We need a new soldering kit for schools. It builds into a small ultrasonic obstacle-avoidance car that drives ahead, shows the distance to whatever is in front and turns away. Our customer is the big educational-toy manufacturer we already supply, and they reopen our price every spring. Plan on 20,000 kits a year. I want each one to leave us below €6 without cells, with room to give a little next year.

It runs indoors on hard floors, on four alkaline AA cells (IEC R6), 6 V, taking 1.8 W with the wheels free. I'd like at least 0.25 m/s at 6 V. The distance at which it turns should be settable on the car itself, up to 2 m, and it should notice things as low as 40 mm. The built car has to fit the customer's storage tray, 150 x 100 x 60 mm, and weigh under 150 g without cells because of postage. Schools already own spare wheels, so the wheel shafts must be the common kind: 5.4 mm round with two flats 3.7 mm apart. Brand-new cells give 6.5 V and must not hurt anything. Kids will also grab a wheel while it's running, one or both, and that mustn't kill it.

The people building it are beginners with an ordinary iron, so nothing they solder should need tweezers or hot air. On our side, remember we're a small plastics moulder with two people at an assembly bench. Our moulds can have two slides at most, and the bench has hand tools and a rivet press, nothing cleverer.

## Design

The car weighs little, so I start with what it has to push. Four alkaline cells are about 95 g. If the car stays near 130 g, the total is 0.227 kg x 9.81 = 2.2 N on the floor. The worst load on the structure is a thumb pushing in a cell, say 20 N. The worst load on the drive is a hand holding a wheel.

**Steering without a steering gear**

A steered front axle needs a servo, a linkage and two more wheels. Two driven wheels steer by their difference in speed, and the third support only has to slide. A ball caster would roll better, but on hard floors an M4 screw with a domed nut does the job for pennies, so the €6 decides for the skid. I still drill two 3.2 mm holes, 38 mm apart, for a caster. The price of the skid is that it will catch on carpet.

I estimate that a little over a third of the weight, 0.8 N, rests on the skid. At a friction of 0.25 it drags with 0.2 N, which asks 0.2 x 0.0195 / 2 = 0.002 N m of each wheel.

**The board is the car**

A separate chassis plate is the obvious layout. In 3 mm acrylic, with an outline of about 79 cm², it adds 28 g and takes the car to 160 g, over the limit. It also costs another part and its screws. So the 1.6 mm FR4 circuit board carries everything. With 20 N in the middle of the 64.2 mm between axle and skid, the moment is 20 x 64.2 / 4 = 321 N mm. Across the tie holes about 59 mm of width is left, so the stress is at most 321 / (59 x 1.6² / 6) = 13 MPa, which is little for FR4, good for over 300.

The board is 120 x 73 mm at the tail, waisted to 64.4 mm. Each gearmotor hangs under it on foam tape and a cable tie that wraps the board's edge. With straight 73 mm sides the tie would reach 37.5 mm from the centre line, and the wheel's inner face is at 37.1.

The ranging module hangs upside down from the nose, its pins entering the board from below. On top, its beam would start about 47 mm above the floor, over the 40 mm obstacle. Below, it starts at 26 mm. The skid's length matters here too. With a 30 mm screw the nose points down 1.7 degrees and the beam meets the floor 0.6 m ahead. A 35 mm screw tips it up 2.7 degrees instead. Its middle then passes over a 40 mm thing from (40 - 26) / tan 2.7° = 300 mm on, so low things far away will return a weaker echo. That stays open. If they are missed, a 3 mm spacer under the screw's head levels the nose, but it isn't in the model yet.

**From 9600 rpm to a slow walk**

A size 130 brushed motor turns 9600 rpm free at 6 V. On 39 mm tyres I want 150 to 200 rpm, so about 48:1. I lay the two motors lengthwise, side by side under the board, so the first stage is a crown gear, 8:25. Doing the remaining 15.4 in one spur pair would need a 154-tooth wheel, 77 mm across at module 0.5, twice the tyre. Three pairs, 10:36, 16:30 and 14:32, all have 46 teeth in sum. They fold back and forth between two axes 11.4 mm apart, in a case 37.4 x 22.4 x 18.8 mm. The total is 48.2.

The motor stalls at 2.5 mN m, so the wheel gets 0.0025 x 48.2 x 0.67 = 0.08 N m straight from 6 V, taking 67% efficiency. Behind the driver's voltage drop I estimate 0.035 N m and 150 rpm. The need is 0.002 N m, and a tyre slips on the floor at about 0.013, so a car against a wall spins its wheels and does not stall. A held wheel, even at 0.08 N m, puts 0.08 / 0.008 = 10 N on the last gear pair. That is 10 / (2.1 x 0.5 x 0.28) = 34 MPa at the tooth's root, against about 60 for acetal.

Finished gearmotors can be bought, but then the dearest mechanical item in each spring's price talks is someone else's. We mould, and at 40,000 gearboxes a year the tools have work. Only the motor, a 2 x 18 mm steel pin and screws are bought. Bearings are plain bores with 0.2 mm of play. Both gear stacks are set from the inner case half, toward which the motor's mesh pushes the crown gear, with 0.3 mm of end play at the outer half.

Gears and output shaft are acetal, which runs well on itself and on steel with a little grease. The motor pinion is nylon, because it is pressed over a knurl. The case halves are ABS and open in two plates without slides. A TPU strap holds the motor in its collar, so a motor can be changed without opening the gearbox. Wheels are ABS, with a groove formed by two slides, and the tyre is a catalogue O-ring stretched 6% into it.

**Cells, wires and new batteries**

The holder is one ABS moulding on 2 mm foam tape, with two slides for its end walls. It lies over a row of resistors 2.3 mm high, so its underside is stepped up 0.6 mm there, which leaves 0.3 mm, or 0.1 under a thumb. Five feet, 1.8 mm long, take the push on a cell once the tape has given 0.2. Coiled wire springs join the cells, held by brass eyelets that the bench can set.

The holder's leads run in grooves under the tray and through a 3.5 mm hole to pads below the board. Each motor has a short pair to its own pads. No wire crosses a moving joint.

New cells give 6.5 V and the controller takes 5.5, so a low-drop 5 V regulator feeds controller, display and sensor. A resettable fuse, tripping at 1.0 A, feeds the motor driver. The driver's current returns through a 0.1 ohm shunt under it, where the controller reads it. These and their small capacitors are surface-mounted, and the board supplier's machine places them. Only the shunt is drawn so far. The beginner solders only leaded parts and wires, and both chips push into sockets.

**Building and repairing**

The bench assembles gearmotors: pin, crown gear, motor with pinion, second gear, third gear, output shaft, grease, outer half, two screws, strap. It also rivets the holder. The builder solders the board, then the sensor, put in from below, tapes and ties on the gearmotors, sticks down the holder, and fits skid and wheels. One screw releases a wheel, and the chips pull out. A gearmotor comes off by cutting its tie, unsoldering two wires and peeling the tape. The new tie has to be threaded under the holder.

**Against the brief**

- Tray, 150 x 100 x 60: met, at about 136 x 87 x 53 mm over sensor, wheel screws and cells, standing nose up.
- Under 150 g without cells: met, 132 g. Gearmotors are about 55, the loaded board 40 and the rest 37.
- 0.25 m/s at 6 V: met on paper. 150 rpm x π x 0.039 / 60 = 0.31 m/s, less about 6% for the skid's drag. The driver's drop has to be tested.
- 1.8 W with wheels free: missed on paper, and still to be measured. Two motors at 0.15 A already make 0.3 A x 6 V, and the logic adds up to 0.05 A, which makes 0.35 x 6 = 2.1 W. Behind the driver's drop the motors may take a little less. Before release we need a motor that takes at most (0.3 - 0.05) / 2 = 0.125 A while turning its unloaded gearbox, less half the driver's own draw, and its speed and torque have to be checked again. The model doesn't have that motor yet.
- Threshold up to 2 m, set on the car: three buttons and a four-digit display provide for it, and the module reaches 4 m. To be tested with the software.
- Things 40 mm high: to be tested, best at short range because of the raised nose.
- School wheels: met, 5.4 mm and 3.7 mm where the flats begin, narrowing by 0.15 mm to the tip for draft. How firmly a push-on wheel grips that taper without its screw has to be tested.
- New cells at 6.5 V: met for the logic, which the regulator holds at 5.0 V, and for the 6 V motors behind the driver's drop. The regulator itself must be a type that takes over 6.5 V. Missed for the driver when a wheel is held: 0.55 A + 0.5 V / 6.25 ohm (motor, cells, fuse, shunt) = 0.63 A, over its 0.6 A a channel. The new motor must stall at less.
- Held wheels: both together take 1.1 A, just enough to trip the fuse, though perhaps not on tired cells. One takes 0.55 A and may not, and with the fuse alone the driver would get hot and rely on its own thermal shutdown, bare on top where it can burn a child's fingers. So the controller reads the shunt, which costs some cents, and when the current stays over a limit for longer than a start lasts, it switches both motors off until a button is pressed. One wheel held and one free take 0.55 + 0.15 = 0.7 A, which is 0.07 V at the shunt, and two free wheels 0.03 V. In the controller's steps of 5 / 1024 V that is 14 against 6. A car against a wall also takes 0.7 A, and is switched off too. To be tested, and the weakest point electrically: the limit has to be found by test, on tired cells too, where the two readings lie closer together. No kit should ship before that.
- Alkaline AA cells: met, but part of their charge stays unused. The sensor needs 4.5 V, the regulator 0.12 and the cells lose 0.3 A x 0.8 ohm, so driving stops being reliable near 1.22 V a cell, and a start pulls the supply lower still. Rechargeables are out.
- Ordinary iron: met, with wires and leaded pins at least 2.5 mm apart. Two slides at most: met, two each for wheel and holder.
- Two people at the bench: not shown. Building 40,000 gearmotors and 20,000 holders a year has to be timed.
- €6: not costed. Parts, moulding and bench time must be priced before release, with next spring's cut. The board as chassis, the skid, our own gearboxes and the O-ring tyres all serve it.

design.py (build123d, millimetres) builds the pieces and their assembly, and ends with product, the parts list, where each made piece names the folder of its shop programs. Its other words: bodies: what moves as one, the first standing still; joins: how the copies of a body hold; joints: a tree, each at 0 in the pose drawn; holds_by: the pair that keeps a setting, or hand, or load; couples: gears, screws, belts and cables; rolls: how it runs on the floor; cables: drawn only; order: each copy with the way it comes from, and how far; show: about six seconds of the product at work; along: threaded on before the wire is fixed; in_place: wound, tied or threaded where it sits; carries: the load of its use; yearly: how many are made in a year; spec: the ratings, loads, sizes and flows of such a product; drives: what moves each axis. Part 1 of 2:

FILE: design.py
"""Two-wheeled obstacle-avoiding car, skid version: a circuit board as chassis, two 1:48 gearmotors, an ultrasonic ranger."""

import math

from build123d import *


UP = (Align.CENTER, Align.CENTER, Align.MIN)
DOWN = (Align.CENTER, Align.CENTER, Align.MAX)
SIDES = (-1, 1)  # left, right
DRAFT = 1
LEAN = math.tan(math.radians(DRAFT))
FINE_DRAFT = 0.6  # bores, shafts and the holder's thin walls
FINE_LEAN = math.tan(math.radians(FINE_DRAFT))
PLAY = 0.2  # on the diameter of moulded running fits
LEAD_IN = 0.3  # chamfer at the mouth of a gear's bore

# Chassis board: origin on the underside, in the middle of the rear edge; the nose points to -x
BOARD_L, BOARD_W, BOARD_T = 120, 73, 1.6
TAIL_L, TAIL_R = 18, 2
WAIST = (-58, 32.2)
SHOULDER, SHOULDER_R = (-102.5, 37.3), 8
SKID_X, SKID_HOLE = -100.5, 4.2
CASTER_Y, CASTER_HOLE = 19, 3.2
TIE_X, TIE_Y, TIE_HOLE = -43.5, 9.8, 3.2
LEAD_HOLE_AT, LEAD_HOLE, LEAD_BEND = (-14.5, 22.5), 3.5, 3.5
PIN_PITCH, PIN_HOLE, WIDE_PIN_HOLE, PIN_L = 2.54, 0.8, 1.0, 3

# Where the parts stand on the board
CONTROLLER_AT, CONTROLLER_PINS = (-14.8, -1), 28
DRIVER_AT, DRIVER_PINS = (-109.1, -1), 16
DISPLAY_AT = (-89.8, 0)
BUTTON_PITCH = 11.4
BUTTONS_AT = [(-5, -1 + k * BUTTON_PITCH) for k in (-1, 0, 1)]
SWITCH_AT = (-4.9, 23.5)
CAPACITOR_AT = (-16.3, 31.7)
LEDS_AT = [(-15.7, -30.7), *[(-102, s * 29.5) for s in SIDES]]
RESISTOR_ROW_X, RESISTOR_PITCH = -26.7, 4.8
RESISTORS_AT = [*[(RESISTOR_ROW_X, -29.3 + k * RESISTOR_PITCH) for k in range(9)], *[(-92.8, s * 22.6) for s in SIDES]]
SENSOR_PIN_X = -117.9
SERIAL_AT = (-5.4, -23.8)
SUPPLY_PADS = [(-6, 32), (-12, 32)]  # plus, minus, on the underside
FUSE_AT, REGULATOR_AT = (-4.3, 17.3), (-10.2, 18.4)
BYPASS_AT = [(-13.6, 11.4), (-10.2, 22.6), (-13.6, 18.4)]  # capacitors at the controller and on each side of the regulator, on the underside
BUFFER_AT = (DRIVER_AT[0], -9.9)  # the driver's own capacitor, on the underside
SHUNT_AT, SHUNT_SIZE = (DRIVER_AT[0], 3.5), (3.2, 1.6, 0.6)  # beside the driver's ground pins, on the underside
MOTOR_PADS = {s: [(-56, s * 7), (-56, s * 2.5)] for s in SIDES}  # red, black, on the underside

# Bought electronic parts
DIP_SPAN, DIP_W, DIP_H, DIP_LIFT = 7.62, 6.4, 3.2, 0.5  # JEDEC MS-001, 300 mil
LEG_W, LEG_TIP, LEG_T, LEG_REACH = 1.4, 0.5, 0.25, 1.8
SOCKET_W, SOCKET_H = 10, 4.3
DISPLAY_L, DISPLAY_W, DISPLAY_H, DISPLAY_SPAN, DISPLAY_FILM = 30.2, 14, 7.3, 10.16, 0.2
DIGIT_PITCH, DIGIT_H, DIGIT_W, DIGIT_SLANT, SEGMENT_W = 7.5, 8.4, 4.4, 8, 0.8
BUTTON_W, BUTTON_H, BUTTON_TOP, BUTTON_STEM, BUTTON_TRAVEL = 6, 3.3, 10.2, 3.5, 0.25
BUTTON_LEGS, BUTTON_COVER_T, BUTTON_STUDS = (4.5, 6.5), 0.3, 4.3
SWITCH_W, SWITCH_BASE_H, SWITCH_H, SWITCH_TOP, SWITCH_TRAVEL = 8, 4.8, 8.5, 14, 2
SWITCH_PINS, SWITCH_STEM, SWITCH_ROOM, SWITCH_SLOT = (2.5, 5.4), 3.9, 6, (0.8, 1.2)
CAPACITOR_D, CAPACITOR_H, CAPACITOR_SPAN, SLEEVE_T = 8, 11, 3.5, 0.2
CRIMP_Z, CRIMP_R, CRIMP_DEPTH = 2, 1, 0.35
RESISTOR_L, RESISTOR_D, RESISTOR_SPAN, LEAD_D = 6.2, 2.3, 8.9, 0.5
RESISTOR_Z = RESISTOR_D / 2  # they lie flat on the board
SOLDER_D, SOLDER_H = 1.5, 0.8  # a joint's fillet

# Ranging module HC-SR04: origin in the middle of its board's front face, +z along the beam, +y up
SENSOR_L, SENSOR_W, SENSOR_T = 45, 20, 1.5
SENSOR_AT = (-123.1, 0, -9.6)
CAN_D, CAN_L, CAN_PITCH, CAN_MOUTH = 16, 12, 26.6, 12.6
HEADER_Y, HEADER_PIN, HEADER_TIP = 7.6, 0.64, 5.6
CRYSTAL_Y = -7.4

# Cell holder for four IEC R6 (AA) cells, 14.5 x 50.5: origin in the middle of its underside
HOLDER_L, HOLDER_W, HOLDER_H, HOLDER_WALL, END_WALL, END_R = 58.5, 64, 15.8, 1.1, 1.5, 6.5
HOLDER_X, HOLDER_FLOOR = -52.7, 1.5  # it stands level on its tape and does not lean on the resistors
RELIEF_X, RELIEF_H = 19.5, 0.6  # from here back its underside is stepped to clear the row of resistors
CELL_D, BAY_PITCH = 14.5, 15.7
CELL_Z = HOLDER_FLOOR + CELL_D / 2
BAYS = [(k - 1.5) * BAY_PITCH for k in range(4)]
DIVIDERS = [k * BAY_PITCH for k in (-1, 0, 1)]
DIVIDER_T, DIVIDER_H, DIVIDER_DIP, DIP_FLAT, DIP_RAMP = 0.9, 14.4, 10, 13.2, 19.5
CRADLE, GROOVE_W, GROOVE_H = 3, 6.2, 2.5
LEDGE_Y, LEDGE_Z, SKIRT_Z = 29, 3.3, 0.9  # the side walls hang from a ledge
LIP_H, LIP_END, NOTCH_L, NOTCH_Z, SLOT_Z = 13.5, 25, 16.6, 9.5, 7.5
LIP_OPENING = 13.5  # it catches the thinnest R6 cell, 13.7; the thickest bends a leaf 1 aside
LIP_Y = DIVIDERS[-1] + DIVIDER_T / 2 + LIP_OPENING
LEAF_X = (NOTCH_L / 2 - 0.3, LIP_END + 0.3)
FLOOR_HOLE, FLOOR_SINK = 3.2, 4.2
MARK_DEPTH, MARK_LINE, MARK_CELL, MARK_NIB, MARK_SIGN, MARK_SIGN_X = 0.2, 0.6, (23.2, 7), (2, 4.4), 3, 16  # which way each cell lies
EJECTOR_X, EJECTOR_D, DIMPLE_D = 21.3, 4, 5.4
LEAD_WINDOW, LEAD_WINDOW_Y, TAG_L = (7, 4.6), 18.9, 5.2
EYELET_D, EYELET_HEAD, EYELET_HEAD_T, EYELET_SEAT, EYELET_SEAT_DEPTH = 3, 6, 0.7, 6.5, 0.5
INNER_X = HOLDER_L / 2 - END_WALL
WIRE_D, LOOP_R, LOOP_ANGLE = 0.6, 1.9, 270
COILS = [(4.4, 0), (4.4, 1.6), (4.3, 2.4), (4.2, 2.8), (4.0, 2.8), (3.9, 2.8), (3.7, 2.8), (3.6, 2.4), (3.4, 1.2), (3.3, 0.6)]  # radius and pitch of each half turn
HOLDER_TAPE, HOLDER_TAPE_X, TAPE_R = (25, 60, 2), -57.7, 0.5
FEET_X, FOOT_Y, FOOT_SIZE, FOOT_H = (-25, 15), 26, (4, 1.2), HOLDER_TAPE[2] - 0.2  # the tape is pressed 0.2, then the feet take the push on a cell
GATE_FOOT_AT, GATE_FOOT_D = (13.5, BAYS[2]), 2.2  # a fifth foot takes the sprue

# Gearmotor: origin on the output axis in the parting plane, +x toward the motor, +z toward the wheel
CASE_BACK, CASE_FRONT, CASE_H, CASE_HALF, CASE_R, CASE_WALL = 11.2, 26.2, 22.4, 9.4, 3.2, 1.2
CASE_RELIEF = 1.3  # behind the axle the case falls away from the board, so that solder joints have 1.8 of room
NUB_D, NUB_H, NUB_FLOOR, BEARING_OUT = 4, 2, 0.8, 1.2  # bosses on the outer face, over the gear pin and round the shaft
CASE_FLOOR = CASE_HALF - CASE_WALL
COLLAR_END, COLLAR_HALF = 37.7, 8.65
HOOK_W, HOOK_TIP, HOOK_FACE, HOOK_END, HOOK_H, HOOK_RAMP_R = 4.6, 31.4, 33.2, 36.7, 2.2, 4.5
LUG_W, LUG_T, LUG_HOLE = 5, 1.25, 2.8
MOUNT_AT, MOUNT_HOLE, CORNER_CORE_AT = (20.6, 8.6), 3, (24.1, 9.2)
CASE_SCREW_AT, CASE_SCREW_SEAT, CASE_SCREW_HEAD = (23.2, 6.3), 7.6, 4
PEGS, PEG_D, PEG_L = [(x, s * y) for x, y in ((-8.9, 7.5), (7, 9.2)) for s in SIDES], 1.6, 2
MOTOR_D, MOTOR_FLATS, MOTOR_CAN_L, MOTOR_CAP_L, MOTOR_SHEET = 20.1, 15.1, 20.2, 5.2, 0.5  # size 130
MOTOR_NOSE, MOTOR_BOSS, MOTOR_SHAFT, MOTOR_SHAFT_L = 6.15, 10, 2, 8.8
MOTOR_L = MOTOR_CAN_L + MOTOR_CAP_L
KNURL_L, KNURL_TEETH = 3.6, 12  # its ribs stand out to 2.2 and cut into the pinion; drawn within the shaft's size
CORE_START, CORE_L, POLE_W, COMMUTATOR_START = 4, 9, 1.8, 17
TAB_Y, TAB_X, TAB_OUT = 5.6, 21.4, 10  # solder tabs, on the flat that faces the middle of the car
STRAP_T, STRAP_W, EAR_W, EAR_START, EAR_END, STRAP_R = 1, 9.7, 13, 29.9, 39.2, 3.5
EAR_MARK_AT, EAR_MARK_D = (33.4, 4.6), 2.4
STRAP_PULL = 0.4  # it is this much too short, and so presses the motor home
STRAP_RING = CASE_FRONT + MOTOR_L - 0.5  # by here it has widened to go round the motor's boss
MOTOR_TAPE, MOTOR_TAPE_X = (30, 20, 0.5), 13.5
TIE_W, TIE_T = 2.5, 1  # the band of a tie that is sold as 3 x 200

# Gear train, 8:25, 10:36, 16:30, 14:32 = 48.2
MODULE, PRESSURE_ANGLE, BACKLASH = 0.5, 20, 0.08
PINION_FORM, WHEEL_FORM, SMALL_FORM, MOTOR_FORM = (1, 1.6), (1.2, 1.45), (0.9, 1.55), (0.8, 1.35)  # addendum and dedendum, in modules
GREASE = "PAO grease with PTFE, NLGI 1, safe on ABS, acetal and nylon: 0.3 g on all teeth, pin, journals and thrust faces"
PINION_Z, CROWN_Z = 8, 25
CROWN_PINION_Z, SECOND_Z, SECOND_PINION_Z, THIRD_Z, THIRD_PINION_Z, OUTPUT_Z = 10, 36, 16, 30, 14, 32
PINION_SHIFT, CROWN_SHIFT, OUTPUT_SHIFT = 0.4, 0.3, 0.2
MESH_TAKE_UP = 0.1  # the teeth push the gears up to 0.35 apart in their bearings; with this and the wheels' long teeth the contact ratio stays above 1.1
CENTRES = MODULE * (CROWN_PINION_Z + SECOND_Z) / 2 - MESH_TAKE_UP
PINION_L, PINION_X, PINION_BORE = 4.8, 16.6, 1.95
# Both stacks lie against the inner case, where the crown's mesh pushes them; their end play is at the outer case.
# The crown's teeth then stand 0.95 deep in the motor's pinion, and the third gear's wheel 0.7 clear of it.
CROWN_LEVELS = (-4.1, -2.8, -1.65, 1.3, 1.9)  # underside, root and tips of the crown, top of its pinion and of its thrust collar
CROWN_TEETH = [(6.1, 1.05, 0.42), (7.2, 1.6, 0.2)]  # radius, width at root and tip
CROWN_POST, CROWN_POST_D = 6.4, 1.8  # a post under the mesh keeps the crown from tipping
SECOND_LEVELS = (-1, 1, 5.4)  # underside and top of the wheel, top of its pinion
THIRD_LEVELS = (CROWN_LEVELS[-1], 3.3, 4.7, 7.6)  # hub, underside and top of the wheel, top of its pinion
OUTPUT_LEVELS = (-6, SECOND_LEVELS[-1], 7.5, 7.7, 11, 18.2)  # journal, wheel, shoulder, round, flats, end
END_PLAY = 0.3
CROWN_COLLAR_D, THIRD_HUB_D = 3.7, 6.4
CROWN_GATE, SECOND_GATE, THIRD_GATE = 3.8, 4.2, 2.55  # radii of the gates: outside the thrust faces, where a pip has 0.6 of room
PIN_D, PIN_LENGTH, PIN_SPREAD, PIN_SEAT, JOURNAL_D = 2, 18, 0.5, 2.05, 4  # an ISO 2338 pin is up to 0.5 longer or shorter
PIN_ROOF = CASE_HALF + NUB_H - NUB_FLOOR
PIN_FOOT = PIN_ROOF - PIN_LENGTH - PIN_SPREAD - 0.1
SHAFT_D, SHAFT_FLATS, SHAFT_PILOT = 5.4, 3.7, 2

# Wheel: origin on its inner face
TYRE_BORE, TYRE_CORD = 33, 3  # as fitted
RIM_D, RIM_BORE, RIM_W, WEB_T = 35.4, 30.2, 4.4, 1.4
HUB_D, HUB_IN, HUB_SEAT, HUB_TOP = 7.6, 3.5, 2.7, 4.1
RIB_T, RIB_H = 1.1, 3.9
STUD_RADII, STUD_D, STUD_HOLE, STUD_TOP = (5.2, 10.3), 3.7, 1.8, 6
WHEEL_TURN = 10
TYRE_R = TYRE_BORE / 2 + TYRE_CORD

# Axle and skid, from the board's origin
AXLE_X, GEARBOX_Y = -36.3, 21.6
AXLE_Z = -MOTOR_TAPE[2] - CASE_H / 2
SKID_D, SKID_L, SKID_HEAD, NUT_AF, NUT_H = 4, 35, 6.6, 7, 3.2
DOME_H, DOME_R, DOME_DEPTH, DOME_TURN = 7.7, 3.3, 6.8, 35
SKID_POINT = (3.1, 0.5)  # diameter and length of its chamfered end
DOME_Z = BOARD_T - SKID_L + DOME_DEPTH

# The skid lifts the nose: the car stands on both tyres and the dome
SKID_AHEAD, SKID_BELOW = AXLE_X - SKID_X, AXLE_Z - (DOME_Z - DOME_H + DOME_R)
PITCH = math.degrees(math.atan2(SKID_BELOW, SKID_AHEAD) - math.asin((TYRE_R - DOME_R) / math.hypot(SKID_AHEAD, SKID_BELOW)))


def polar(radius, degrees):
    return (radius * math.cos(math.radians(degrees)), radius * math.sin(math.radians(degrees)))


def in_line(count, pitch=PIN_PITCH):
    return [(k - (count - 1) / 2) * pitch for k in range(count)]


def dual_row(count, span, pitch=PIN_PITCH):
    """Pins in the order of their numbers: along the rear row from left to right, and back along the front row."""
    row = in_line(count // 2, pitch)
    return [(span / 2, y) for y in row] + [(-span / 2, y) for y in reversed(row)]


def shifted(at, pins):
    return [(at[0] + x, at[1] + y) for x, y in pins]


def cored_hole(diameter, depth, lead_in=0.0):
    """Cuts a drafted hole along +z from each of the current locations; the diameter is its mouth's."""
    Cone(diameter / 2, diameter / 2 - depth * FINE_LEAN, depth, align=UP, mode=Mode.SUBTRACT)
    if lead_in:
        Cone(diameter / 2 + lead_in, diameter / 2 - 0.1, lead_in + 0.1, align=UP, mode=Mode.SUBTRACT)


def journal_d(level):
    return JOURNAL_D - 2 * (OUTPUT_LEVELS[1] - level) * FINE_LEAN


BUTTON_PINS = [(a * BUTTON_LEGS[0] / 2, b * BUTTON_LEGS[1] / 2) for a in SIDES for b in SIDES]
SWITCH_PINS_AT = [(x, s * SWITCH_PINS[1] / 2) for s in SIDES for x in in_line(3, SWITCH_PINS[0])]
# Reference: hole, and the places of its pins
PINS = {
    "U1": (PIN_HOLE, shifted(CONTROLLER_AT, dual_row(CONTROLLER_PINS, DIP_SPAN))),
    "U2": (PIN_HOLE, shifted(DRIVER_AT, dual_row(DRIVER_PINS, DIP_SPAN))),
    "U3": (PIN_HOLE, shifted(DISPLAY_AT, dual_row(12, DISPLAY_SPAN))),
    "A1": (WIDE_PIN_HOLE, [(SENSOR_PIN_X, y) for y in in_line(4)]),
    "C1": (PIN_HOLE, shifted(CAPACITOR_AT, [(0, y) for y in in_line(2, CAPACITOR_SPAN)])),
    "SW4": (WIDE_PIN_HOLE, shifted(SWITCH_AT, SWITCH_PINS_AT)),
    "TP1": (WIDE_PIN_HOLE, shifted(SERIAL_AT, [(x, 0) for x in in_line(4)])),
    **{f"SW{k}": (WIDE_PIN_HOLE, shifted(at, BUTTON_PINS)) for k, at in enumerate(BUTTONS_AT, 1)},
    **{f"D{k}": (PIN_HOLE, shifted(at, [(x, 0) for x in in_line(2)])) for k, at in enumerate(LEDS_AT, 1)},
    **{f"R{k}": (PIN_HOLE, shifted(at, [(x, 0) for x in in_line(2, RESISTOR_SPAN)])) for k, at in enumerate(RESISTORS_AT, 1)},
}
BOARD_HOLES = [((SKID_X, 0), SKID_HOLE), (LEAD_HOLE_AT, LEAD_HOLE), *[((SKID_X, s * CASTER_Y), CASTER_HOLE) for s in SIDES], *[((TIE_X, s * TIE_Y), TIE_HOLE) for s in SIDES]]


# ---------------------------------------------------------------- chassis

def board_outline():
    with BuildSketch() as outline:
        with BuildLine():
            Polyline((-TAIL_L, -BOARD_W / 2), (0, -BOARD_W / 2), (0, BOARD_W / 2), (-TAIL_L, BOARD_W / 2))
            for s in SIDES:
                ThreePointArc((-TAIL_L, s * BOARD_W / 2), (WAIST[0], s * WAIST[1]), (SHOULDER[0], s * SHOULDER[1]))
            ThreePointArc(SHOULDER, (-BOARD_L, 0), (SHOULDER[0], -SHOULDER[1]))
        make_face()
        fillet([v for v in outline.vertices() if abs(v.X - SHOULDER[0]) < 0.01], SHOULDER_R)
        fillet(outline.vertices().group_by(Axis.X)[-1], TAIL_R)
    return outline.sketch


def make_chassis_board():
    with BuildPart() as board:
        with BuildSketch():
            add(board_outline())
            for at, d in BOARD_HOLES:
                with Locations(at):
                    Circle(d / 2, mode=Mode.SUBTRACT)
            for d, pins in PINS.values():
                with Locations(*pins):
                    Circle(d / 2, mode=Mode.SUBTRACT)
        extrude(amount=BOARD_T)
    return board.part


def make_tape(size):
    with BuildPart() as tape:
        with BuildSketch():
            RectangleRounded(size[0], size[1], TAPE_R)
        extrude(amount=size[2])
    return tape.part


def make_holder_tape():
    return make_tape(HOLDER_TAPE)


def make_motor_tape():
    return make_tape(MOTOR_TAPE)


def make_cable_tie():
    """Drawn tight round the gearbox and the board's edge; x runs outward from the middle of the car, y up."""
    edge, bottom = WAIST[1] + 0.55, AXLE_Z - CASE_H / 2
    inner, outer, hole = GEARBOX_Y - CASE_HALF, GEARBOX_Y + CASE_HALF, TIE_Y + TIE_T / 2
    inside = [(hole, BOARD_T), (hole, 0), (inner, bottom), (outer, bottom), (edge, 0), (edge, BOARD_T)]
    with BuildPart() as tie:
        with BuildSketch():
            Polygon(*inside, align=None)
            offset(amount=TIE_T)
            Polygon(*inside, align=None, mode=Mode.SUBTRACT)
        extrude(amount=TIE_W / 2, both=True)
        with Locations((inner - 2.4, bottom + 5, 0)):  # ratchet head
            Box(3.6, 4.5, 4.5)
    return tie.part


# ---------------------------------------------------------------- gears

def gear_outline(teeth, form, shift=0.0):
    """Involute teeth, the first on +x."""
    pitch, angle = MODULE * teeth / 2, math.radians(PRESSURE_ANGLE)
    base, root, tip = pitch * math.cos(angle), pitch - (form[1] - shift) * MODULE, pitch + (form[0] + shift) * MODULE
    thickness = MODULE * (math.pi / 2 + 2 * shift * math.tan(angle)) - BACKLASH

    def half(radius):
        rolled = math.acos(min(1, base / radius))
        return math.degrees(thickness / (2 * pitch) + math.tan(angle) - angle - math.tan(rolled) + rolled)

    foot = root + 0.2 * MODULE  # the root is rounded from here down
    start = base if base > foot + 0.05 else foot
    flank = (start, (start + tip) / 2, tip)
    with BuildSketch() as outline:
        with BuildLine():
            for k in range(teeth):
                middle = 360 * k / teeth
                for s in SIDES:
                    ThreePointArc(*[polar(r, middle + s * half(r)) for r in flank])
                    if start > foot:
                        Line(polar(foot, middle + s * half(start)), polar(start, middle + s * half(start)))
                Line(polar(tip, middle - half(tip)), polar(tip, middle + half(tip)))
                ThreePointArc(polar(foot, middle + half(start)), polar(root, middle + 180 / teeth), polar(foot, middle + 360 / teeth - half(start)))
        make_face()
    return outline.sketch


def make_motor_pinion():
    with BuildPart() as pinion:
        extrude(gear_outline(PINION_Z, MOTOR_FORM, PINION_SHIFT), PINION_L)
        with Locations((0, 0, PINION_L)):
            CounterSinkHole(PINION_BORE / 2, MOTOR_SHAFT / 2 + 0.25, PINION_X + PINION_L - (CASE_FRONT - MOTOR_SHAFT_L), 60)
    return pinion.part


def make_crown_gear():
    under, root, tips, step, top = CROWN_LEVELS
    with BuildPart() as tooth:
        for radius, foot, land in CROWN_TEETH:
            with BuildSketch(Plane.YZ.offset(radius)):
                Polygon((-foot / 2, root), (foot / 2, root), (land / 2, tips), (-land / 2, tips), align=None)
        loft(ruled=True)
    with BuildPart() as gear:
        with BuildSketch(Plane.XY.offset(under)):
            Circle(CROWN_TEETH[-1][0] + 0.1)
        extrude(amount=root - under)
        with PolarLocations(0, CROWN_Z):
            add(tooth.part)
        extrude(Plane.XY.offset(root) * gear_outline(CROWN_PINION_Z, SMALL_FORM, CROWN_SHIFT), step - root)
        with Locations((0, 0, step)):
            Cylinder(CROWN_COLLAR_D / 2, top - step, align=UP)
        with Locations(Plane.XY.offset(under).reverse()):
            CounterSinkHole((PIN_D + PLAY) / 2, (PIN_D + PLAY) / 2 + LEAD_IN, top - under, 90)
    return gear.part


def make_second_gear():
    under, step, top = SECOND_LEVELS
    with BuildPart() as gear:
        extrude(Plane.XY.offset(under) * gear_outline(SECOND_Z, WHEEL_FORM, -CROWN_SHIFT), step - under)
        extrude(Plane.XY.offset(step) * gear_outline(SECOND_PINION_Z, PINION_FORM), top - step)
        with Locations(Plane.XY.offset(top).reverse()):
            cored_hole(journal_d(top) + PLAY, top - under, LEAD_IN)
    return gear.part


def make_third_gear():
    hub, under, step, top = THIRD_LEVELS
    with BuildPart() as gear:
        with Locations((0, 0, hub)):
            Cylinder(THIRD_HUB_D / 2, under - hub, align=UP)
        extrude(Plane.XY.offset(under) * gear_outline(THIRD_Z, WHEEL_FORM), step - under)
        extrude(Plane.XY.offset(step) * gear_outline(THIRD_PINION_Z, PINION_FORM, OUTPUT_SHIFT), top - step)
        with Locations(Plane.XY.offset(hub).reverse()):
            CounterSinkHole((PIN_D + PLAY) / 2, (PIN_D + PLAY) / 2 + LEAD_IN, top - hub, 90)
    return gear.part


def double_d(diameter, flats):
    with BuildSketch() as section:
        Circle(diameter / 2)
        Rectangle(diameter, flats, mode=Mode.INTERSECT)
    return section.sketch


def make_output_shaft():
    foot, under, top, shoulder, flats, end = OUTPUT_LEVELS
    with BuildPart() as shaft:
        with BuildSketch(Plane.XZ):
            Polygon((0, foot), (journal_d(foot) / 2 - 0.3, foot), (journal_d(foot) / 2, foot + 0.3), (JOURNAL_D / 2, under), (JOURNAL_D / 2, top), (3.6, top), (3.6, shoulder), (SHAFT_D / 2, shoulder), (SHAFT_D / 2, flats), (0, flats), align=None)
        revolve(axis=Axis.Z)
        extrude(Plane.XY.offset(under) * gear_outline(OUTPUT_Z, WHEEL_FORM, -OUTPUT_SHIFT), top - under)
        extrude(Plane.XY.offset(flats) * double_d(SHAFT_D, SHAFT_FLATS), end - flats, taper=FINE_DRAFT)
        chamfer(shaft.edges().group_by(Axis.Z)[-1], 0.3)
        with Locations(Plane.XY.offset(end).reverse()):
            cored_hole(SHAFT_PILOT, end - top)
    return shaft.part


# ---------------------------------------------------------------- gear case

def case_outline(inset=0.0):
    front, back, high = CASE_FRONT - inset, inset - CASE_BACK, CASE_H / 2 - inset
    low = high - CASE_RELIEF
    step = -math.sqrt(high**2 - low**2)
    with BuildSketch() as outline:
        with BuildLine():
            FilletPolyline((0, high), (front, high), (front, -high), (0, -high), radius=0.5)
            FilletPolyline((step, low), (back, low), (back, -low), (step, -low), radius=CASE_R - inset)
            for s in SIDES:
                RadiusArc((step, s * low), (0, s * high), s * high)
        make_face()
        fillet([v for v in outline.vertices() if abs(v.X - step) < 0.01], 0.5 + inset)
    return outline.sketch


def case_tub(inset, height):
    with BuildPart() as tub:
        loft([case_outline(inset), Plane.XY.offset(height) * case_outline(inset + height * LEAN)], ruled=True)
    return tub.part


def half_barrel(diameter, half):
    """Section of the collar or its pocket, above the parting: round, with a flat at the height half."""
    with BuildSketch() as section:
        Circle(diameter / 2)
        Rectangle(diameter, half, align=(Align.CENTER, Align.MIN), mode=Mode.INTERSECT)
    return section.sketch


def both_sides(at):
    return [(at[0], s * at[1]) for s in SIDES]


def case_shell():
    """What the two halves share: tub, motor collar, strap hook, end lug, bosses and mounting holes."""
    lip = COLLAR_HALF + STRAP_T + 0.15
    with BuildPart() as room:
        add(case_tub(CASE_WALL, CASE_FLOOR))
        fillet(room.edges().group_by(Axis.Z)[-1], 0.3)
        for places, radius in ((PEGS, 1.75), (both_sides(MOUNT_AT), 2.5), (both_sides(CASE_SCREW_AT), 2.2), (both_sides(CORNER_CORE_AT), 1.9)):
            with Locations(*places):
                Cone(radius, radius + CASE_FLOOR * LEAN, CASE_FLOOR, align=UP, mode=Mode.SUBTRACT)
    with BuildPart() as shell:
        add(case_tub(0, CASE_HALF))
        chamfer(shell.edges().group_by(Axis.Z)[-1], 0.2)
        extrude(Plane.YZ.offset(CASE_FRONT - 1) * half_barrel(CASE_H - 0.1, COLLAR_HALF), COLLAR_END - CASE_FRONT + 1, dir=(1, 0, 0))
        with BuildSketch():
            with Locations((-CASE_BACK - LUG_W / 2 + 0.5, 0)):
                RectangleRounded(LUG_W + 1, LUG_W, 0.5)
            with Locations((-CASE_BACK - LUG_W / 2, 0)):
                Circle(LUG_HOLE / 2, mode=Mode.SUBTRACT)
        extrude(amount=LUG_T)
        with BuildSketch(Plane.XZ):
            with BuildLine():
                hook = Polyline((HOOK_FACE + 0.4, COLLAR_HALF + HOOK_H), (HOOK_TIP + 0.3, COLLAR_HALF + HOOK_H), (HOOK_TIP, COLLAR_HALF + HOOK_H - 0.3), (HOOK_TIP, lip), (HOOK_FACE, lip), (HOOK_FACE, COLLAR_HALF), (HOOK_END, COLLAR_HALF), (HOOK_END, COLLAR_HALF + 0.6))
                RadiusArc(hook @ 1, hook @ 0, HOOK_RAMP_R)
            make_face()
        extrude(amount=HOOK_W / 2, both=True)
        add(room.part.solids().sort_by(SortBy.VOLUME)[-1], mode=Mode.SUBTRACT)
        pocket = extrude(Plane.YZ.offset(CASE_FRONT - 1) * half_barrel(MOTOR_D + 0.1, (MOTOR_FLATS + 0.1) / 2), COLLAR_END, dir=(1, 0, 0), mode=Mode.PRIVATE)
        split(pocket, Plane((CASE_FRONT, 0, MOTOR_FLATS / 2 - 1), z_dir=(1, 0, -FINE_LEAN)), mode=Mode.SUBTRACT)
        with Locations(Plane.YZ.offset(CASE_FRONT)):
            Hole((MOTOR_NOSE + 0.1) / 2, 2)
        with Locations(((HOOK_TIP + HOOK_FACE - 0.4) / 2, 0, 0)):  # window under the hook
            Box(HOOK_FACE - HOOK_TIP + 0.4, HOOK_W + 0.4, COLLAR_HALF, align=UP, mode=Mode.SUBTRACT)
        with Locations(*both_sides(MOUNT_AT)):
            cored_hole(MOUNT_HOLE + 2 * CASE_HALF * FINE_LEAN, CASE_HALF)
        with Locations(*both_sides(CORNER_CORE_AT)):
            cored_hole(PEG_D, CASE_SCREW_SEAT - 1)
    return shell.part


def make_outer_case():
    shaft_seat, gear_seat = OUTPUT_LEVELS[3] + END_PLAY, THIRD_LEVELS[-1] + END_PLAY
    with BuildPart() as case:
        add(case_shell())
        with Locations((0, 0, shaft_seat)):  # bearing of the output shaft
            Cylinder(4, CASE_HALF + BEARING_OUT - shaft_seat, align=UP)
        with Locations((CENTRES, 0, gear_seat)):  # seat of the gear pin, which reaches up into the nub
            Cylinder(2.3, CASE_FLOOR - gear_seat, align=UP)
        with Locations((CENTRES, 0, CASE_HALF)):
            Cone(NUB_D / 2, NUB_D / 2 - NUB_H * LEAN, NUB_H, align=UP)
        fillet(case.edges().group_by(Axis.Z)[-1], 0.3)
        with Locations(Plane.XY.offset(shaft_seat).reverse()):
            CounterSinkHole((SHAFT_D + PLAY) / 2, SHAFT_D / 2 + 0.4, CASE_HALF, 90)
        with Locations(Plane((CENTRES, 0, gear_seat)).reverse()):
            CounterSinkHole(PIN_SEAT / 2, PIN_D / 2 + 0.25, PIN_ROOF - gear_seat, 90)
        with Locations(*both_sides(CASE_SCREW_AT)):
            cored_hole(2.4, CASE_SCREW_SEAT)
            with Locations((0, 0, CASE_HALF)):
                Hole(CASE_SCREW_HEAD / 2, CASE_HALF - CASE_SCREW_SEAT)
        with Locations(*PEGS):
            cored_hole(PEG_D + 0.15, CASE_FLOOR - 2)
    return case.part


def make_inner_case():
    gear_seat, crown_seat = -SECOND_LEVELS[0], -CROWN_LEVELS[0]
    with BuildPart() as case:
        add(case_shell())
        for x, radius, seat in ((0, 3.4, gear_seat), (CENTRES, 2.2, crown_seat), (CENTRES + CROWN_POST, CROWN_POST_D / 2, crown_seat)):  # the gears lie on these bosses
            with Locations((x, 0, seat)):
                Cone(radius, radius + (CASE_FLOOR - seat) * LEAN, CASE_FLOOR - seat, align=UP)
        with Locations((0, 0, gear_seat)):
            cored_hole(journal_d(-gear_seat) + PLAY, CASE_FLOOR - gear_seat, 0.3)
        with Locations(Plane((CENTRES, 0, crown_seat)).reverse()):
            CounterSinkHole(PIN_SEAT / 2, PIN_D / 2 + 0.3, -PIN_FOOT - crown_seat, 90)
        with Locations(*both_sides(CASE_SCREW_AT)):
            cored_hole(1.65, CASE_FLOOR)
        with Locations(*PEGS):
            Cylinder(PEG_D / 2, PEG_L, align=DOWN)
        chamfer(case.edges().group_by(Axis.Z)[0], 0.3)
    return case.part


def strap_section(grow):
    """The room that the strap encloses, grown by so much: x along the motor, y across its flats."""
    back = CASE_FRONT + MOTOR_L - STRAP_PULL
    with BuildSketch() as section:
        half = [(EAR_START, COLLAR_HALF + 0.1 + grow), (COLLAR_END + 0.5, COLLAR_HALF + grow), (back + grow, MOTOR_FLATS / 2 + 0.4 + grow)]
        Polygon(*[(x, -y) for x, y in half], *reversed(half), align=None)
        fillet(section.vertices().group_by(Axis.X)[-1], STRAP_R - STRAP_T + grow)
    return section.sketch


def make_motor_strap():
    with BuildPart() as strap:
        extrude(Plane.XZ * (strap_section(STRAP_T) - strap_section(0)), EAR_W / 2, both=True)
        with BuildSketch() as plan:
            half = [(EAR_START, EAR_W / 2), (EAR_END, EAR_W / 2 - 0.15), (EAR_END + 1, STRAP_W / 2), (STRAP_RING - 3, STRAP_W / 2), (STRAP_RING, EAR_W / 2 - 0.1), (STRAP_RING + 3, EAR_W / 2 - 0.15)]
            Polygon(*[(x, -y) for x, y in half], *reversed(half), align=None)
            fillet(plan.vertices().group_by(Axis.X)[0], 1.2)
            with Locations((HOOK_FACE, 0)):
                Rectangle(HOOK_END - HOOK_FACE + 0.6, HOOK_W + 0.8, align=(Align.MIN, Align.CENTER), mode=Mode.SUBTRACT)
        extrude(amount=CASE_H, both=True, mode=Mode.INTERSECT)
        with Locations(Plane.YZ.offset(CASE_FRONT + MOTOR_L)):
            Hole((MOTOR_BOSS + 0.2) / 2, 2)
        for plane in (Plane.XY, Plane.XY.reverse()):  # ejector marks on the ears
            with Locations(plane.offset(COLLAR_HALF + STRAP_T - 0.1)), Locations(*both_sides(EAR_MARK_AT)):
                Cylinder(EAR_MARK_D / 2, STRAP_T, align=UP, mode=Mode.SUBTRACT)
    return strap.part


# ---------------------------------------------------------------- motor, size 130: origin on its front face, +z to the tail, flats across y

def make_motor_can():
    with BuildPart() as can:
        extrude(double_d(MOTOR_D, MOTOR_FLATS), MOTOR_CAN_L)
        fillet(can.edges().group_by(Axis.Z)[0], 0.8)
        Cylinder(MOTOR_NOSE / 2, 1.6, align=DOWN)
        extrude(Plane.XY.offset(MOTOR_SHEET) * double_d(MOTOR_D - 2 * MOTOR_SHEET, MOTOR_FLATS - 2 * MOTOR_SHEET), MOTOR_CAN_L, mode=Mode.SUBTRACT)
        with Locations((0, 0, MOTOR_SHEET)):
            CounterBoreHole(1.5, 2.5, 1.6, 3)
        with Locations(*[(0, s * MOTOR_FLATS / 2, MOTOR_CAN_L) for s in SIDES]):  # notches that key the end cap
            Box(3.5, 3, 1.6, align=DOWN, mode=Mode.SUBTRACT)
        for s in SIDES:  # dimples that stop the magnets
            with Locations(Plane((0, s * MOTOR_FLATS / 2, MOTOR_CAN_L / 2), z_dir=(0, s, 0))):
                Hole(3, 0.15)
    return can.part


def make_motor_bush():
    with BuildPart() as bush:
        with Locations((0, 0, MOTOR_SHEET)):
            Cylinder(2.5, 1.6, align=DOWN)
            Hole(MOTOR_SHAFT / 2 + 0.02)
    return bush.part


def make_motor_magnet():
    with BuildPart() as magnet:
        with BuildSketch(Plane.XY.offset(2.5)):
            Circle(MOTOR_D / 2 - MOTOR_SHEET)
            Circle(6.8, mode=Mode.SUBTRACT)
            Polygon((0, 0), polar(20, -45), polar(20, 45), align=None, mode=Mode.INTERSECT)
        extrude(amount=12)
    return magnet.part


def make_motor_end_cap():
    with BuildPart() as cap:
        extrude(Plane.XY.offset(MOTOR_CAN_L) * double_d(MOTOR_D, MOTOR_FLATS), MOTOR_CAP_L)
        fillet(cap.edges().group_by(Axis.Z)[-1], 2.4)
        with Locations((0, 0, MOTOR_L)):
            Cylinder(MOTOR_BOSS / 2, 2.3, align=UP)
        chamfer(cap.edges().group_by(Axis.Z)[-1], 0.4)
        with Locations(*[(0, s * (MOTOR_FLATS - MOTOR_SHEET) / 2, MOTOR_CAN_L) for s in SIDES]):
            Box(3.5, MOTOR_SHEET, 1.6, align=DOWN)
        extrude(Plane.XY.offset(MOTOR_CAN_L) * double_d(MOTOR_D - 3, MOTOR_FLATS - 3), MOTOR_CAP_L - 1.8, mode=Mode.SUBTRACT)
        Hole(MOTOR_SHAFT / 2 + 0.03)
        for s in SIDES:
            add(brush(s), mode=Mode.SUBTRACT)
    return cap.part


def brush(side):
    """A leaf that lies on the commutator and leaves the cap as a solder tab."""
    with BuildPart() as leaf:
        with BuildSketch(Plane.XY.offset(TAB_X - 0.8)):
            with BuildLine():
                Polyline((side * TAB_Y, -TAB_OUT), (side * TAB_Y, -4.5), (side * 1.9, -1.5), (side * 1.9, 1.5))
                offset(amount=0.1, kind=Kind.INTERSECTION)
            make_face()
        extrude(amount=1.6)
    return leaf.part


def make_motor_brush():
    return brush(1)


def armature_core():
    with BuildSketch() as core:
        Circle(6.4)
        Circle(5.4, mode=Mode.SUBTRACT)
        with PolarLocations(6, 3, 60):
            Rectangle(3, 2, mode=Mode.SUBTRACT)
        with PolarLocations(3, 3):
            Rectangle(5.4, POLE_W)
        Circle(2)
    return core.sketch


def make_motor_rotor():  # shaft, three-pole core and commutator
    with BuildPart() as rotor:
        with Locations((0, 0, -MOTOR_SHAFT_L)):
            Cylinder(MOTOR_SHAFT / 2, MOTOR_SHAFT_L + MOTOR_L + 3, align=UP)
        chamfer(rotor.edges().filter_by(GeomType.CIRCLE), 0.2)
        with BuildSketch(Plane.XY.offset(-MOTOR_SHAFT_L)):
            with PolarLocations(MOTOR_SHAFT / 2, KNURL_TEETH):
                RegularPolygon(0.12, 4)
        extrude(amount=KNURL_L, mode=Mode.SUBTRACT)
        extrude(Plane.XY.offset(CORE_START) * armature_core(), CORE_L)
        with Locations((0, 0, MOTOR_SHEET + 0.1)):  # thrust collar
            Cylinder(1.6, 1, align=UP)
        with Locations((0, 0, COMMUTATOR_START)):
            Cylinder(1.8, MOTOR_L - 1.9 - COMMUTATOR_START, align=UP)
            Cylinder(4, 0.8, align=UP)
    return rotor.part


def make_motor_winding():  # three coils, their ends led round to the commutator
    with BuildPart() as winding:
        for turn in (0, 120, 240):
            with BuildSketch(Plane.YZ.rotated((0, 0, turn)).offset(2.1)):
                with Locations((0, CORE_START + CORE_L / 2)):
                    RectangleRounded(POLE_W + 3.8, CORE_L + 3.8, 1.9)
                    Rectangle(POLE_W, CORE_L, mode=Mode.SUBTRACT)
            extrude(amount=2.4)
        with BuildSketch(Plane.XY.offset(CORE_START + CORE_L + 1.5)):
            Circle(2.8)
            Circle(2.2, mode=Mode.SUBTRACT)
        extrude(amount=COMMUTATOR_START - CORE_START - CORE_L - 1.5)
    return winding.part


# ---------------------------------------------------------------- wheel

def make_wheel():
    with BuildPart() as wheel:
        with BuildSketch(Plane.XZ):
            Polygon((0, -HUB_IN), (HUB_D / 2 - 0.06, -HUB_IN), (HUB_D / 2, 0), (RIM_D / 2, 0), (RIM_D / 2, RIM_W), (RIM_BORE / 2 + 0.3, RIM_W), (RIM_BORE / 2, RIM_W - 0.3),
                    (RIM_BORE / 2 - 0.06, WEB_T), (HUB_D / 2, WEB_T), (HUB_D / 2 - 0.06, HUB_TOP), (0, HUB_TOP), align=None)
            with Locations((TYRE_R - TYRE_CORD / 2, RIM_W / 2)):
                Circle(TYRE_CORD / 2, mode=Mode.SUBTRACT)
        revolve(axis=Axis.Z)
        with BuildSketch(Plane.XY.offset(WEB_T)):
            with PolarLocations((RIM_BORE + HUB_D) / 4, 4):
                Rectangle((RIM_BORE - HUB_D) / 2 + 0.6, RIB_T)
        extrude(amount=RIB_H - WEB_T, taper=DRAFT)
        studs = [polar(r, 90 * k) for r in STUD_RADII for k in range(4)]
        with Locations(*[(x, y, WEB_T) for x, y in studs]):
            Cone(STUD_D / 2 + 0.05, STUD_D / 2 - 0.03, STUD_TOP - WEB_T, align=UP)
        with Locations(*[Plane((x, y, STUD_TOP)).reverse() for x, y in studs]):
            cored_hole(STUD_HOLE, STUD_TOP)
        extrude(Plane.XY.offset(-HUB_IN) * double_d(SHAFT_D + 0.05, SHAFT_FLATS + 0.05), HUB_IN + HUB_SEAT, taper=FINE_DRAFT, mode=Mode.SUBTRACT)
        chamfer(wheel.faces().sort_by(Axis.Z)[0].inner_wires()[0].edges(), 0.3)
        Hole(1.35)
    return wheel.part


def make_tyre():
    with BuildPart() as tyre:
        Torus(TYRE_R - TYRE_CORD / 2, TYRE_CORD / 2)
    return tyre.part


# ---------------------------------------------------------------- cell holder

def holder_section():
    """Across the bays: floor, cradles, dividers and the two curved lips."""
    outer, inner = HOLDER_W / 2, HOLDER_W / 2 - HOLDER_WALL
    with BuildSketch() as section:
        with BuildLine():
            under = LEDGE_Z - HOLDER_WALL
            Polyline((0, LIP_H), (0, 0), (LEDGE_Y, 0), (LEDGE_Y + 0.04, under), (inner + 0.06, under), (inner + 0.07, SKIRT_Z), (outer - 0.4, SKIRT_Z), (outer - 0.07, SKIRT_Z + 0.5), (outer, CELL_Z))
            lip = RadiusArc((outer, CELL_Z), (BAYS[-1] + math.sqrt((outer - BAYS[-1]) ** 2 - (LIP_H - CELL_Z) ** 2), LIP_H), BAYS[-1] - outer)
            Line(lip @ 1, (0, LIP_H))
        make_face()
        with Locations((BAYS[-1], CELL_Z)):
            Circle(inner - BAYS[-1], mode=Mode.SUBTRACT)
        Polygon((0, HOLDER_FLOOR), (LEDGE_Y - LEDGE_Z + HOLDER_FLOOR, HOLDER_FLOOR), (LEDGE_Y, LEDGE_Z), (inner - 0.06, LEDGE_Z), (inner, CELL_Z), (LIP_Y - 0.05, CELL_Z), (LIP_Y + 0.05, HOLDER_H), (0, HOLDER_H), align=None, mode=Mode.SUBTRACT)
        mirror(about=Plane.YZ)
        root = DIVIDER_T / 2 + (DIVIDER_H - HOLDER_FLOOR - CRADLE) * FINE_LEAN
        with Locations(*[(y, 0) for y in DIVIDERS]):
            half = [(root + CRADLE, HOLDER_FLOOR), (root, HOLDER_FLOOR + CRADLE), (DIVIDER_T / 2, DIVIDER_H)]
            Polygon(*half, *[(-y, z) for y, z in reversed(half)], align=None)
    return section.sketch


def cell_mark():
    """A cell's outline between its two signs, plus toward +x."""
    with BuildSketch() as mark:
        for inset, mode in ((0, Mode.ADD), (MARK_LINE, Mode.SUBTRACT)):
            with Locations((-MARK_NIB[0] / 2, 0)):
                Rectangle(MARK_CELL[0] - 2 * inset, MARK_CELL[1] - 2 * inset, mode=mode)
            Rectangle(MARK_CELL[0] + MARK_NIB[0] - 2 * inset, MARK_NIB[1] - 2 * inset, mode=mode)
        with Locations(*[(s * MARK_SIGN_X, 0) for s in SIDES]):
            Rectangle(MARK_LINE, MARK_SIGN)
        with Locations((MARK_SIGN_X, 0)):
            Rectangle(MARK_SIGN, MARK_LINE)
    return mark.sketch

def make_holder_tray():
    with BuildPart() as tray:
        extrude(Plane.YZ * holder_section(), HOLDER_L / 2, both=True)
        with BuildSketch(Plane.XZ):  # finger dip in the dividers
            Polygon((-DIP_FLAT, DIVIDER_DIP), (DIP_FLAT, DIVIDER_DIP), (DIP_RAMP, DIVIDER_H), (-DIP_RAMP, DIVIDER_H), align=None)
        extrude(amount=BAYS[-1], both=True, mode=Mode.SUBTRACT)
        with BuildSketch(Plane.XZ.offset(BAYS[-1])) as lips:  # each lip is two free leaves
            with Locations((0, LIP_H)):
                Rectangle(2 * INNER_X, 2 * (LIP_H - SLOT_Z))
            half = [(LEAF_X[0], NOTCH_Z), (NOTCH_L / 2 + 0.3, LIP_H), (LIP_END, LIP_H), (LEAF_X[1], SLOT_Z)]
            with BuildSketch(mode=Mode.SUBTRACT) as leaves:
                Polygon(*[(-x, z) for x, z in half], *reversed(half), align=None)
                fillet([v for v in leaves.vertices() if v.Y > SLOT_Z + 0.1], 1.2)
            fillet([v for v in lips.vertices() if v.Y < SLOT_Z + 0.1], 1)
        slots = extrude(amount=BAY_PITCH, mode=Mode.SUBTRACT)
        mirror(slots, about=Plane.XZ, mode=Mode.SUBTRACT)
        for s in SIDES:  # a window under each leaf lets the mould form its overhang
            with BuildSketch(Plane.YZ.offset(s * sum(LEAF_X) / 2)):
                inner = HOLDER_W / 2 - HOLDER_WALL
                under = LEDGE_Z - HOLDER_WALL
                Polygon((LEDGE_Y + 0.04, under), (inner + 0.06, under), (inner, CELL_Z), (LEDGE_Y + 0.15, CELL_Z), align=None)
                mirror(about=Plane.YZ)
            extrude(amount=(LEAF_X[1] - LEAF_X[0]) / 2, both=True, mode=Mode.SUBTRACT)
        with Locations(*both_sides((INNER_X, BAY_PITCH))), Locations((0, 0, DIVIDER_DIP)):  # ways for the springs' links through the dividers
            Box(2.4, 2 * CRADLE, HOLDER_H, align=UP, mode=Mode.SUBTRACT)
        with Locations((-INNER_X, 0, HOLDER_FLOOR + CRADLE - 0.5)):
            Box(3, 2 * CRADLE, HOLDER_H, align=UP, mode=Mode.SUBTRACT)
        with BuildSketch(Plane.YZ.offset(INNER_X - 1)) as end:
            Rectangle(HOLDER_W, HOLDER_H, align=(Align.CENTER, Align.MIN))
            fillet(end.vertices().group_by(Axis.Y)[-1], END_R)
            fillet(end.vertices().group_by(Axis.Y)[0], 1.5)
        wall = extrude(amount=END_WALL + 1, mode=Mode.PRIVATE)
        wall = split(wall, Plane((INNER_X, 0, CELL_Z), z_dir=(1, 0, -FINE_LEAN)), mode=Mode.ADD)
        mirror(wall, about=Plane.YZ)
        with BuildSketch(Plane.YZ):  # cable grooves under the dividers
            with Locations(*[(y, 0) for y in DIVIDERS]):
                Trapezoid(GROOVE_W, GROOVE_H, 45, align=(Align.CENTER, Align.MIN))
        extrude(amount=INNER_X - 2, both=True, mode=Mode.SUBTRACT)
        with Locations((RELIEF_X, 0, 0)):
            Box(HOLDER_L, HOLDER_W, RELIEF_H, align=(Align.MIN, Align.CENTER, Align.MIN), mode=Mode.SUBTRACT)
        with BuildSketch():
            with Locations(*[at for x in FEET_X for at in both_sides((x, FOOT_Y))]):
                SlotOverall(*FOOT_SIZE)
            with Locations(GATE_FOOT_AT):
                Circle(GATE_FOOT_D / 2)
        extrude(amount=-FOOT_H, taper=DRAFT)
        with BuildSketch():  # the leads pass into the grooves here
            with Locations(*both_sides((LEAD_WINDOW[0] / 2 + 0.1 - INNER_X, LEAD_WINDOW_Y))):
                RectangleRounded(*LEAD_WINDOW, 0.5)
        extrude(amount=HOLDER_FLOOR + CRADLE, mode=Mode.SUBTRACT)
        with Locations(*[(0, s * BAYS[-1], HOLDER_FLOOR) for s in SIDES]):
            CounterSinkHole(FLOOR_HOLE / 2, FLOOR_SINK / 2, HOLDER_FLOOR, 90)
        with BuildSketch(Plane.XY.offset(HOLDER_FLOOR)):
            for bay, y in enumerate(BAYS):
                with Locations(Location((0, y), 180 * bay)):
                    add(cell_mark())
                with Locations((-EJECTOR_X, y + math.copysign(1, y))):  # ejector marks
                    Circle(EJECTOR_D / 2)
            with Locations((0, BAYS[2])):
                Circle(DIMPLE_D / 2)
        extrude(amount=-MARK_DEPTH, mode=Mode.SUBTRACT)
        for s in SIDES:
            with Locations(*[Plane((s * HOLDER_L / 2, y, CELL_Z), z_dir=(s, 0, 0)) for y in BAYS]):
                CounterBoreHole((EYELET_D + 0.1) / 2, EYELET_SEAT / 2, EYELET_SEAT_DEPTH, END_WALL + 0.2, mode=Mode.SUBTRACT)
        with BuildSketch(Plane.YZ.offset(-HOLDER_L / 2)):  # spare lead holes and a window in the front wall
            with Locations(*[(BAYS[-1] - 5.2, CELL_Z + z) for z in in_line(3, 3.3)]):
                Circle(1)
            with Locations((0, CELL_Z)):
                Rectangle(2.6, 5)
        extrude(amount=END_WALL + 0.2, mode=Mode.SUBTRACT)
    return tray.part


LINK_ANGLE = 90 - math.degrees(math.asin((COILS[0][0] - LOOP_R) / BAY_PITCH))
LINK_L = BAY_PITCH * math.sin(math.radians(LINK_ANGLE))
SPIRAL_R = (COILS[0][0] + LOOP_R) / 2


def coiled_wire(start, angle, half_turns):
    """Half turns of (radius, pitch) from start, which lies at that angle from the first one's centre."""
    points, here, heading = [], Vector(start), polar(1, angle + 90)
    for radius, pitch in half_turns:
        centre = here - Vector(*polar(radius, angle))
        points += [centre + Vector(*polar(radius, angle + 30 * k), pitch * k / 12) for k in range(6)]
        angle += 180
        here = centre + Vector(*polar(radius, angle), pitch / 2)
    return Edge.make_spline([*points, here], [Vector(heading), Vector(polar(1, angle + 90))], scale=False)


def make_link_spring():
    """One wire: a loop for the neighbouring bay's eyelet, a straight link, and the conical coil."""
    with BuildPart() as spring:
        with BuildLine() as path:
            loop = CenterArc((BAY_PITCH, 0), LOOP_R, LINK_ANGLE - LOOP_ANGLE, LOOP_ANGLE)
            link = Line(loop @ 1, polar(COILS[0][0], LINK_ANGLE))
            add(coiled_wire(link @ 1, LINK_ANGLE, COILS))
        with BuildSketch(Plane(loop @ 0, z_dir=loop % 0)):
            Circle(WIRE_D / 2)
        sweep(path=path.line)
    return spring.part


def make_end_spring():
    """The minus terminal: its loop lies under an eyelet in the middle of its own coil."""
    with BuildPart() as spring:
        with BuildLine() as path:
            loop = CenterArc((0, 0), LOOP_R, -LOOP_ANGLE, LOOP_ANGLE)
            add(coiled_wire(loop @ 1, 0, [(SPIRAL_R, 0), *COILS]))
        with BuildSketch(Plane(loop @ 0, z_dir=loop % 0)):
            Circle(WIRE_D / 2)
        sweep(path=path.line)
    return spring.part


def make_solder_tag():  # the plus terminal
    with BuildPart() as tag:
        with BuildSketch():
            Circle(EYELET_HEAD / 2 - 0.2)
            SlotCenterPoint((TAG_L / 2 - 0.5, 0), (TAG_L - 1, 0), 2)
            Circle(EYELET_D / 2 + 0.1, mode=Mode.SUBTRACT)
        extrude(amount=WIRE_D)
    return tag.part


def make_eyelet():
    """As set: the head on the wire's loop, the tail rolled over in the wall's recess; z = 0 is the wall's inner face."""
    tail, head, r = EYELET_SEAT_DEPTH - END_WALL, WIRE_D + EYELET_HEAD_T, EYELET_D / 2
    with BuildPart() as eyelet:
        with BuildSketch(Plane.XZ) as section:
            Polygon((r - 0.4, tail - 0.5), (r + 0.6, tail - 0.5), (r + 0.6, tail), (r, tail), (r, WIRE_D), (EYELET_HEAD / 2, WIRE_D), (EYELET_HEAD / 2, head), (r - 0.4, head), align=None)
            fillet(section.vertices().group_by(Axis.Y)[-1], 0.55)
            fillet(section.vertices().group_by(Axis.Y)[0], 0.35)
        revolve(axis=Axis.Z)
    return eyelet.part


# ---------------------------------------------------------------- bought electronic parts: origin on the board's top face

def on_pins(count, level=0):
    """A place for each pin of a dual row; its +x points outward."""
    return [Pos(x, y, level) * Rot(0, 0, 0 if x > 0 else 180) for x, y in dual_row(count, DIP_SPAN)]


def make_socket_contact():  # a sleeve that grips the chip's leg
    with BuildPart() as contact:
        Box(0.3, 0.6, PIN_L, align=DOWN)
        Box(0.9, 1.2, SOCKET_H - 0.6, align=UP)
        with Locations((0, 0, SOCKET_H)):
            Box(LEG_T - 0.04, LEG_TIP - 0.04, 3, align=DOWN, mode=Mode.SUBTRACT)
    return contact.part


def make_socket(count):
    length = count / 2 * PIN_PITCH
    with BuildPart() as socket:
        Box(SOCKET_W, length, SOCKET_H, align=UP)
        with Locations((0, 0, SOCKET_H)):
            Box(4.4, length, 1.4, align=DOWN, mode=Mode.SUBTRACT)
            with Locations(*dual_row(count, DIP_SPAN)):
                Box(1.3, 1.7, 0.6, align=DOWN, mode=Mode.SUBTRACT)
                Box(0.9, 1.2, SOCKET_H, align=DOWN, mode=Mode.SUBTRACT)
        with Locations((0, -length / 2, 0)):  # notch at pin 1
            Hole(1.2)
    return socket.part


def make_chip_leg():
    """z = 0 is the socket's top."""
    level = DIP_LIFT + DIP_H / 2
    with BuildPart() as leg:
        Box(LEG_T, LEG_W, level + LEG_T / 2, align=UP)
        Box(LEG_T, LEG_TIP, 2.8, align=DOWN)
        with Locations((0, 0, level)):
            Box(LEG_REACH, LEG_W, LEG_T, align=(Align.MAX, Align.CENTER, Align.CENTER))
        fillet(leg.edges().filter_by(Axis.Y).group_by(Axis.Z)[-1].sort_by(Axis.X)[-1], LEG_T)
    return leg.part


def make_chip(count):
    length = count / 2 * PIN_PITCH - 0.6
    with BuildPart() as chip:
        with BuildSketch(Plane.XY.offset(DIP_LIFT + DIP_H / 2)):
            Rectangle(DIP_W, length)
        extrude(amount=DIP_H / 2, both=True, taper=7)
        with Locations((0, -length / 2, DIP_LIFT + DIP_H)):
            Hole(0.9, 0.8)
        with Locations(*[(0, s * length / 3, DIP_LIFT + DIP_H) for s in SIDES]):  # ejector marks
            Hole(0.8, 0.1)
        with Locations(*on_pins(count)):
            add(make_chip_leg(), mode=Mode.SUBTRACT)
    return chip.part


def make_controller_socket():
    return make_socket(CONTROLLER_PINS)


def make_controller():
    return make_chip(CONTROLLER_PINS)


def make_driver_socket():
    return make_socket(DRIVER_PINS)


def make_driver():
    return make_chip(DRIVER_PINS)


def segments():
    """Four slanted digits with their points, read from behind the car."""
    w, h, t, slant = DIGIT_W / 2, DIGIT_H / 2, SEGMENT_W / 2, math.tan(math.radians(DIGIT_SLANT))
    across = [[(-w + 0.15, v), (-w + 0.15 + t, v - t), (w - 0.15 - t, v - t), (w - 0.15, v), (w - 0.15 - t, v + t), (-w + 0.15 + t, v + t)] for v in (-h, 0, h)]
    upright = [[(u, v + 0.15), (u + t, v + 0.15 + t), (u + t, v + h - 0.15 - t), (u, v + h - 0.15), (u - t, v + h - 0.15 - t), (u - t, v + 0.15 + t)] for u in (-w, w) for v in (-h, 0)]
    with BuildSketch() as digits:
        with Locations(*[(0, y) for y in in_line(4, DIGIT_PITCH)]):
            for bar in across + upright:
                Polygon(*[(-v, u + v * slant) for u, v in bar], align=None)
            with Locations((h, w + 0.9)):
                Circle(0.45)
    return digits.sketch


def make_display():
    with BuildPart() as display:
        Box(DISPLAY_W, DISPLAY_L, DISPLAY_H - DISPLAY_FILM, align=UP)
        Box(DISPLAY_W - 3.6, DISPLAY_L, 0.7, align=UP, mode=Mode.SUBTRACT)
        Box(DISPLAY_W, DISPLAY_L - 4, 0.7, align=UP, mode=Mode.SUBTRACT)
        extrude(Plane.XY.offset(DISPLAY_H - DISPLAY_FILM) * segments(), DISPLAY_FILM)
        with Locations(*[(x, y, 0.7) for x, y in dual_row(12, DISPLAY_SPAN)]):
            Cylinder(LEAD_D / 2, PIN_L + 0.7, align=DOWN)
    return display.part


def make_display_mask():
    with BuildPart() as mask:
        Box(DISPLAY_W - 0.3, DISPLAY_L - 0.3, DISPLAY_FILM, align=UP)
        extrude(segments(), DISPLAY_FILM, mode=Mode.SUBTRACT)
    return mask.part


def make_button_terminal():
    """Two legs of one strip."""
    with BuildPart() as strip:
        with Locations((0, 0, 1)):
            Box(0.7, BUTTON_LEGS[1] + 0.3, 0.3, align=UP)
        with Locations(*[(0, s * BUTTON_LEGS[1] / 2, 1) for s in SIDES]):
            Box(0.7, 0.3, PIN_L + 1, align=DOWN)
        with Locations(*[(0, s * BUTTON_LEGS[1] / 2) for s in SIDES]):
            Cone(SOLDER_D / 2, 0.4, SOLDER_H, align=UP)
    return strip.part


def make_button_base():
    with BuildPart() as base:
        Box(BUTTON_W, BUTTON_W, BUTTON_H, align=UP)
        with Locations((0, 0, BUTTON_H)):
            Hole(2.2, 0.6 + BUTTON_TRAVEL)
            with GridLocations(BUTTON_STUDS, BUTTON_STUDS, 2, 2):
                Cylinder(0.5, BUTTON_COVER_T + 0.4, align=UP)
        with Locations(*[(s * BUTTON_LEGS[0] / 2, 0) for s in SIDES]):
            add(make_button_terminal(), mode=Mode.SUBTRACT)
    return base.part


def make_button_cover():
    with BuildPart() as cover:
        with BuildSketch(Plane.XY.offset(BUTTON_H)):
            RectangleRounded(BUTTON_W, BUTTON_W, 0.3)
            Circle(BUTTON_STEM / 2 + 0.05, mode=Mode.SUBTRACT)
            with GridLocations(BUTTON_STUDS, BUTTON_STUDS, 2, 2):
                Circle(0.5, mode=Mode.SUBTRACT)
        extrude(amount=BUTTON_COVER_T)
    return cover.part


def make_button_stem():
    with BuildPart() as stem:
        with Locations((0, 0, BUTTON_H)):
            Cone(BUTTON_STEM / 2, 1.5, BUTTON_TOP - BUTTON_H, align=UP)
            Cylinder(2.15, 0.6, align=DOWN)
        fillet(stem.edges().group_by(Axis.Z)[-1], 0.3)
    return stem.part


def make_switch_base():
    with BuildPart() as base:
        Box(SWITCH_W, SWITCH_W, SWITCH_BASE_H, align=UP)
        with Locations((0, 0, SWITCH_BASE_H)):
            Box(SWITCH_ROOM, SWITCH_ROOM, SWITCH_TRAVEL, align=DOWN, mode=Mode.SUBTRACT)
            with Locations(*[(s * (SWITCH_W - 0.5) / 2, 0) for s in SIDES]):
                Box(0.5, 3.4, 2.4, align=DOWN, mode=Mode.SUBTRACT)
        with Locations(*SWITCH_PINS_AT):
            Box(0.6, 0.3, PIN_L, align=DOWN)
    return base.part
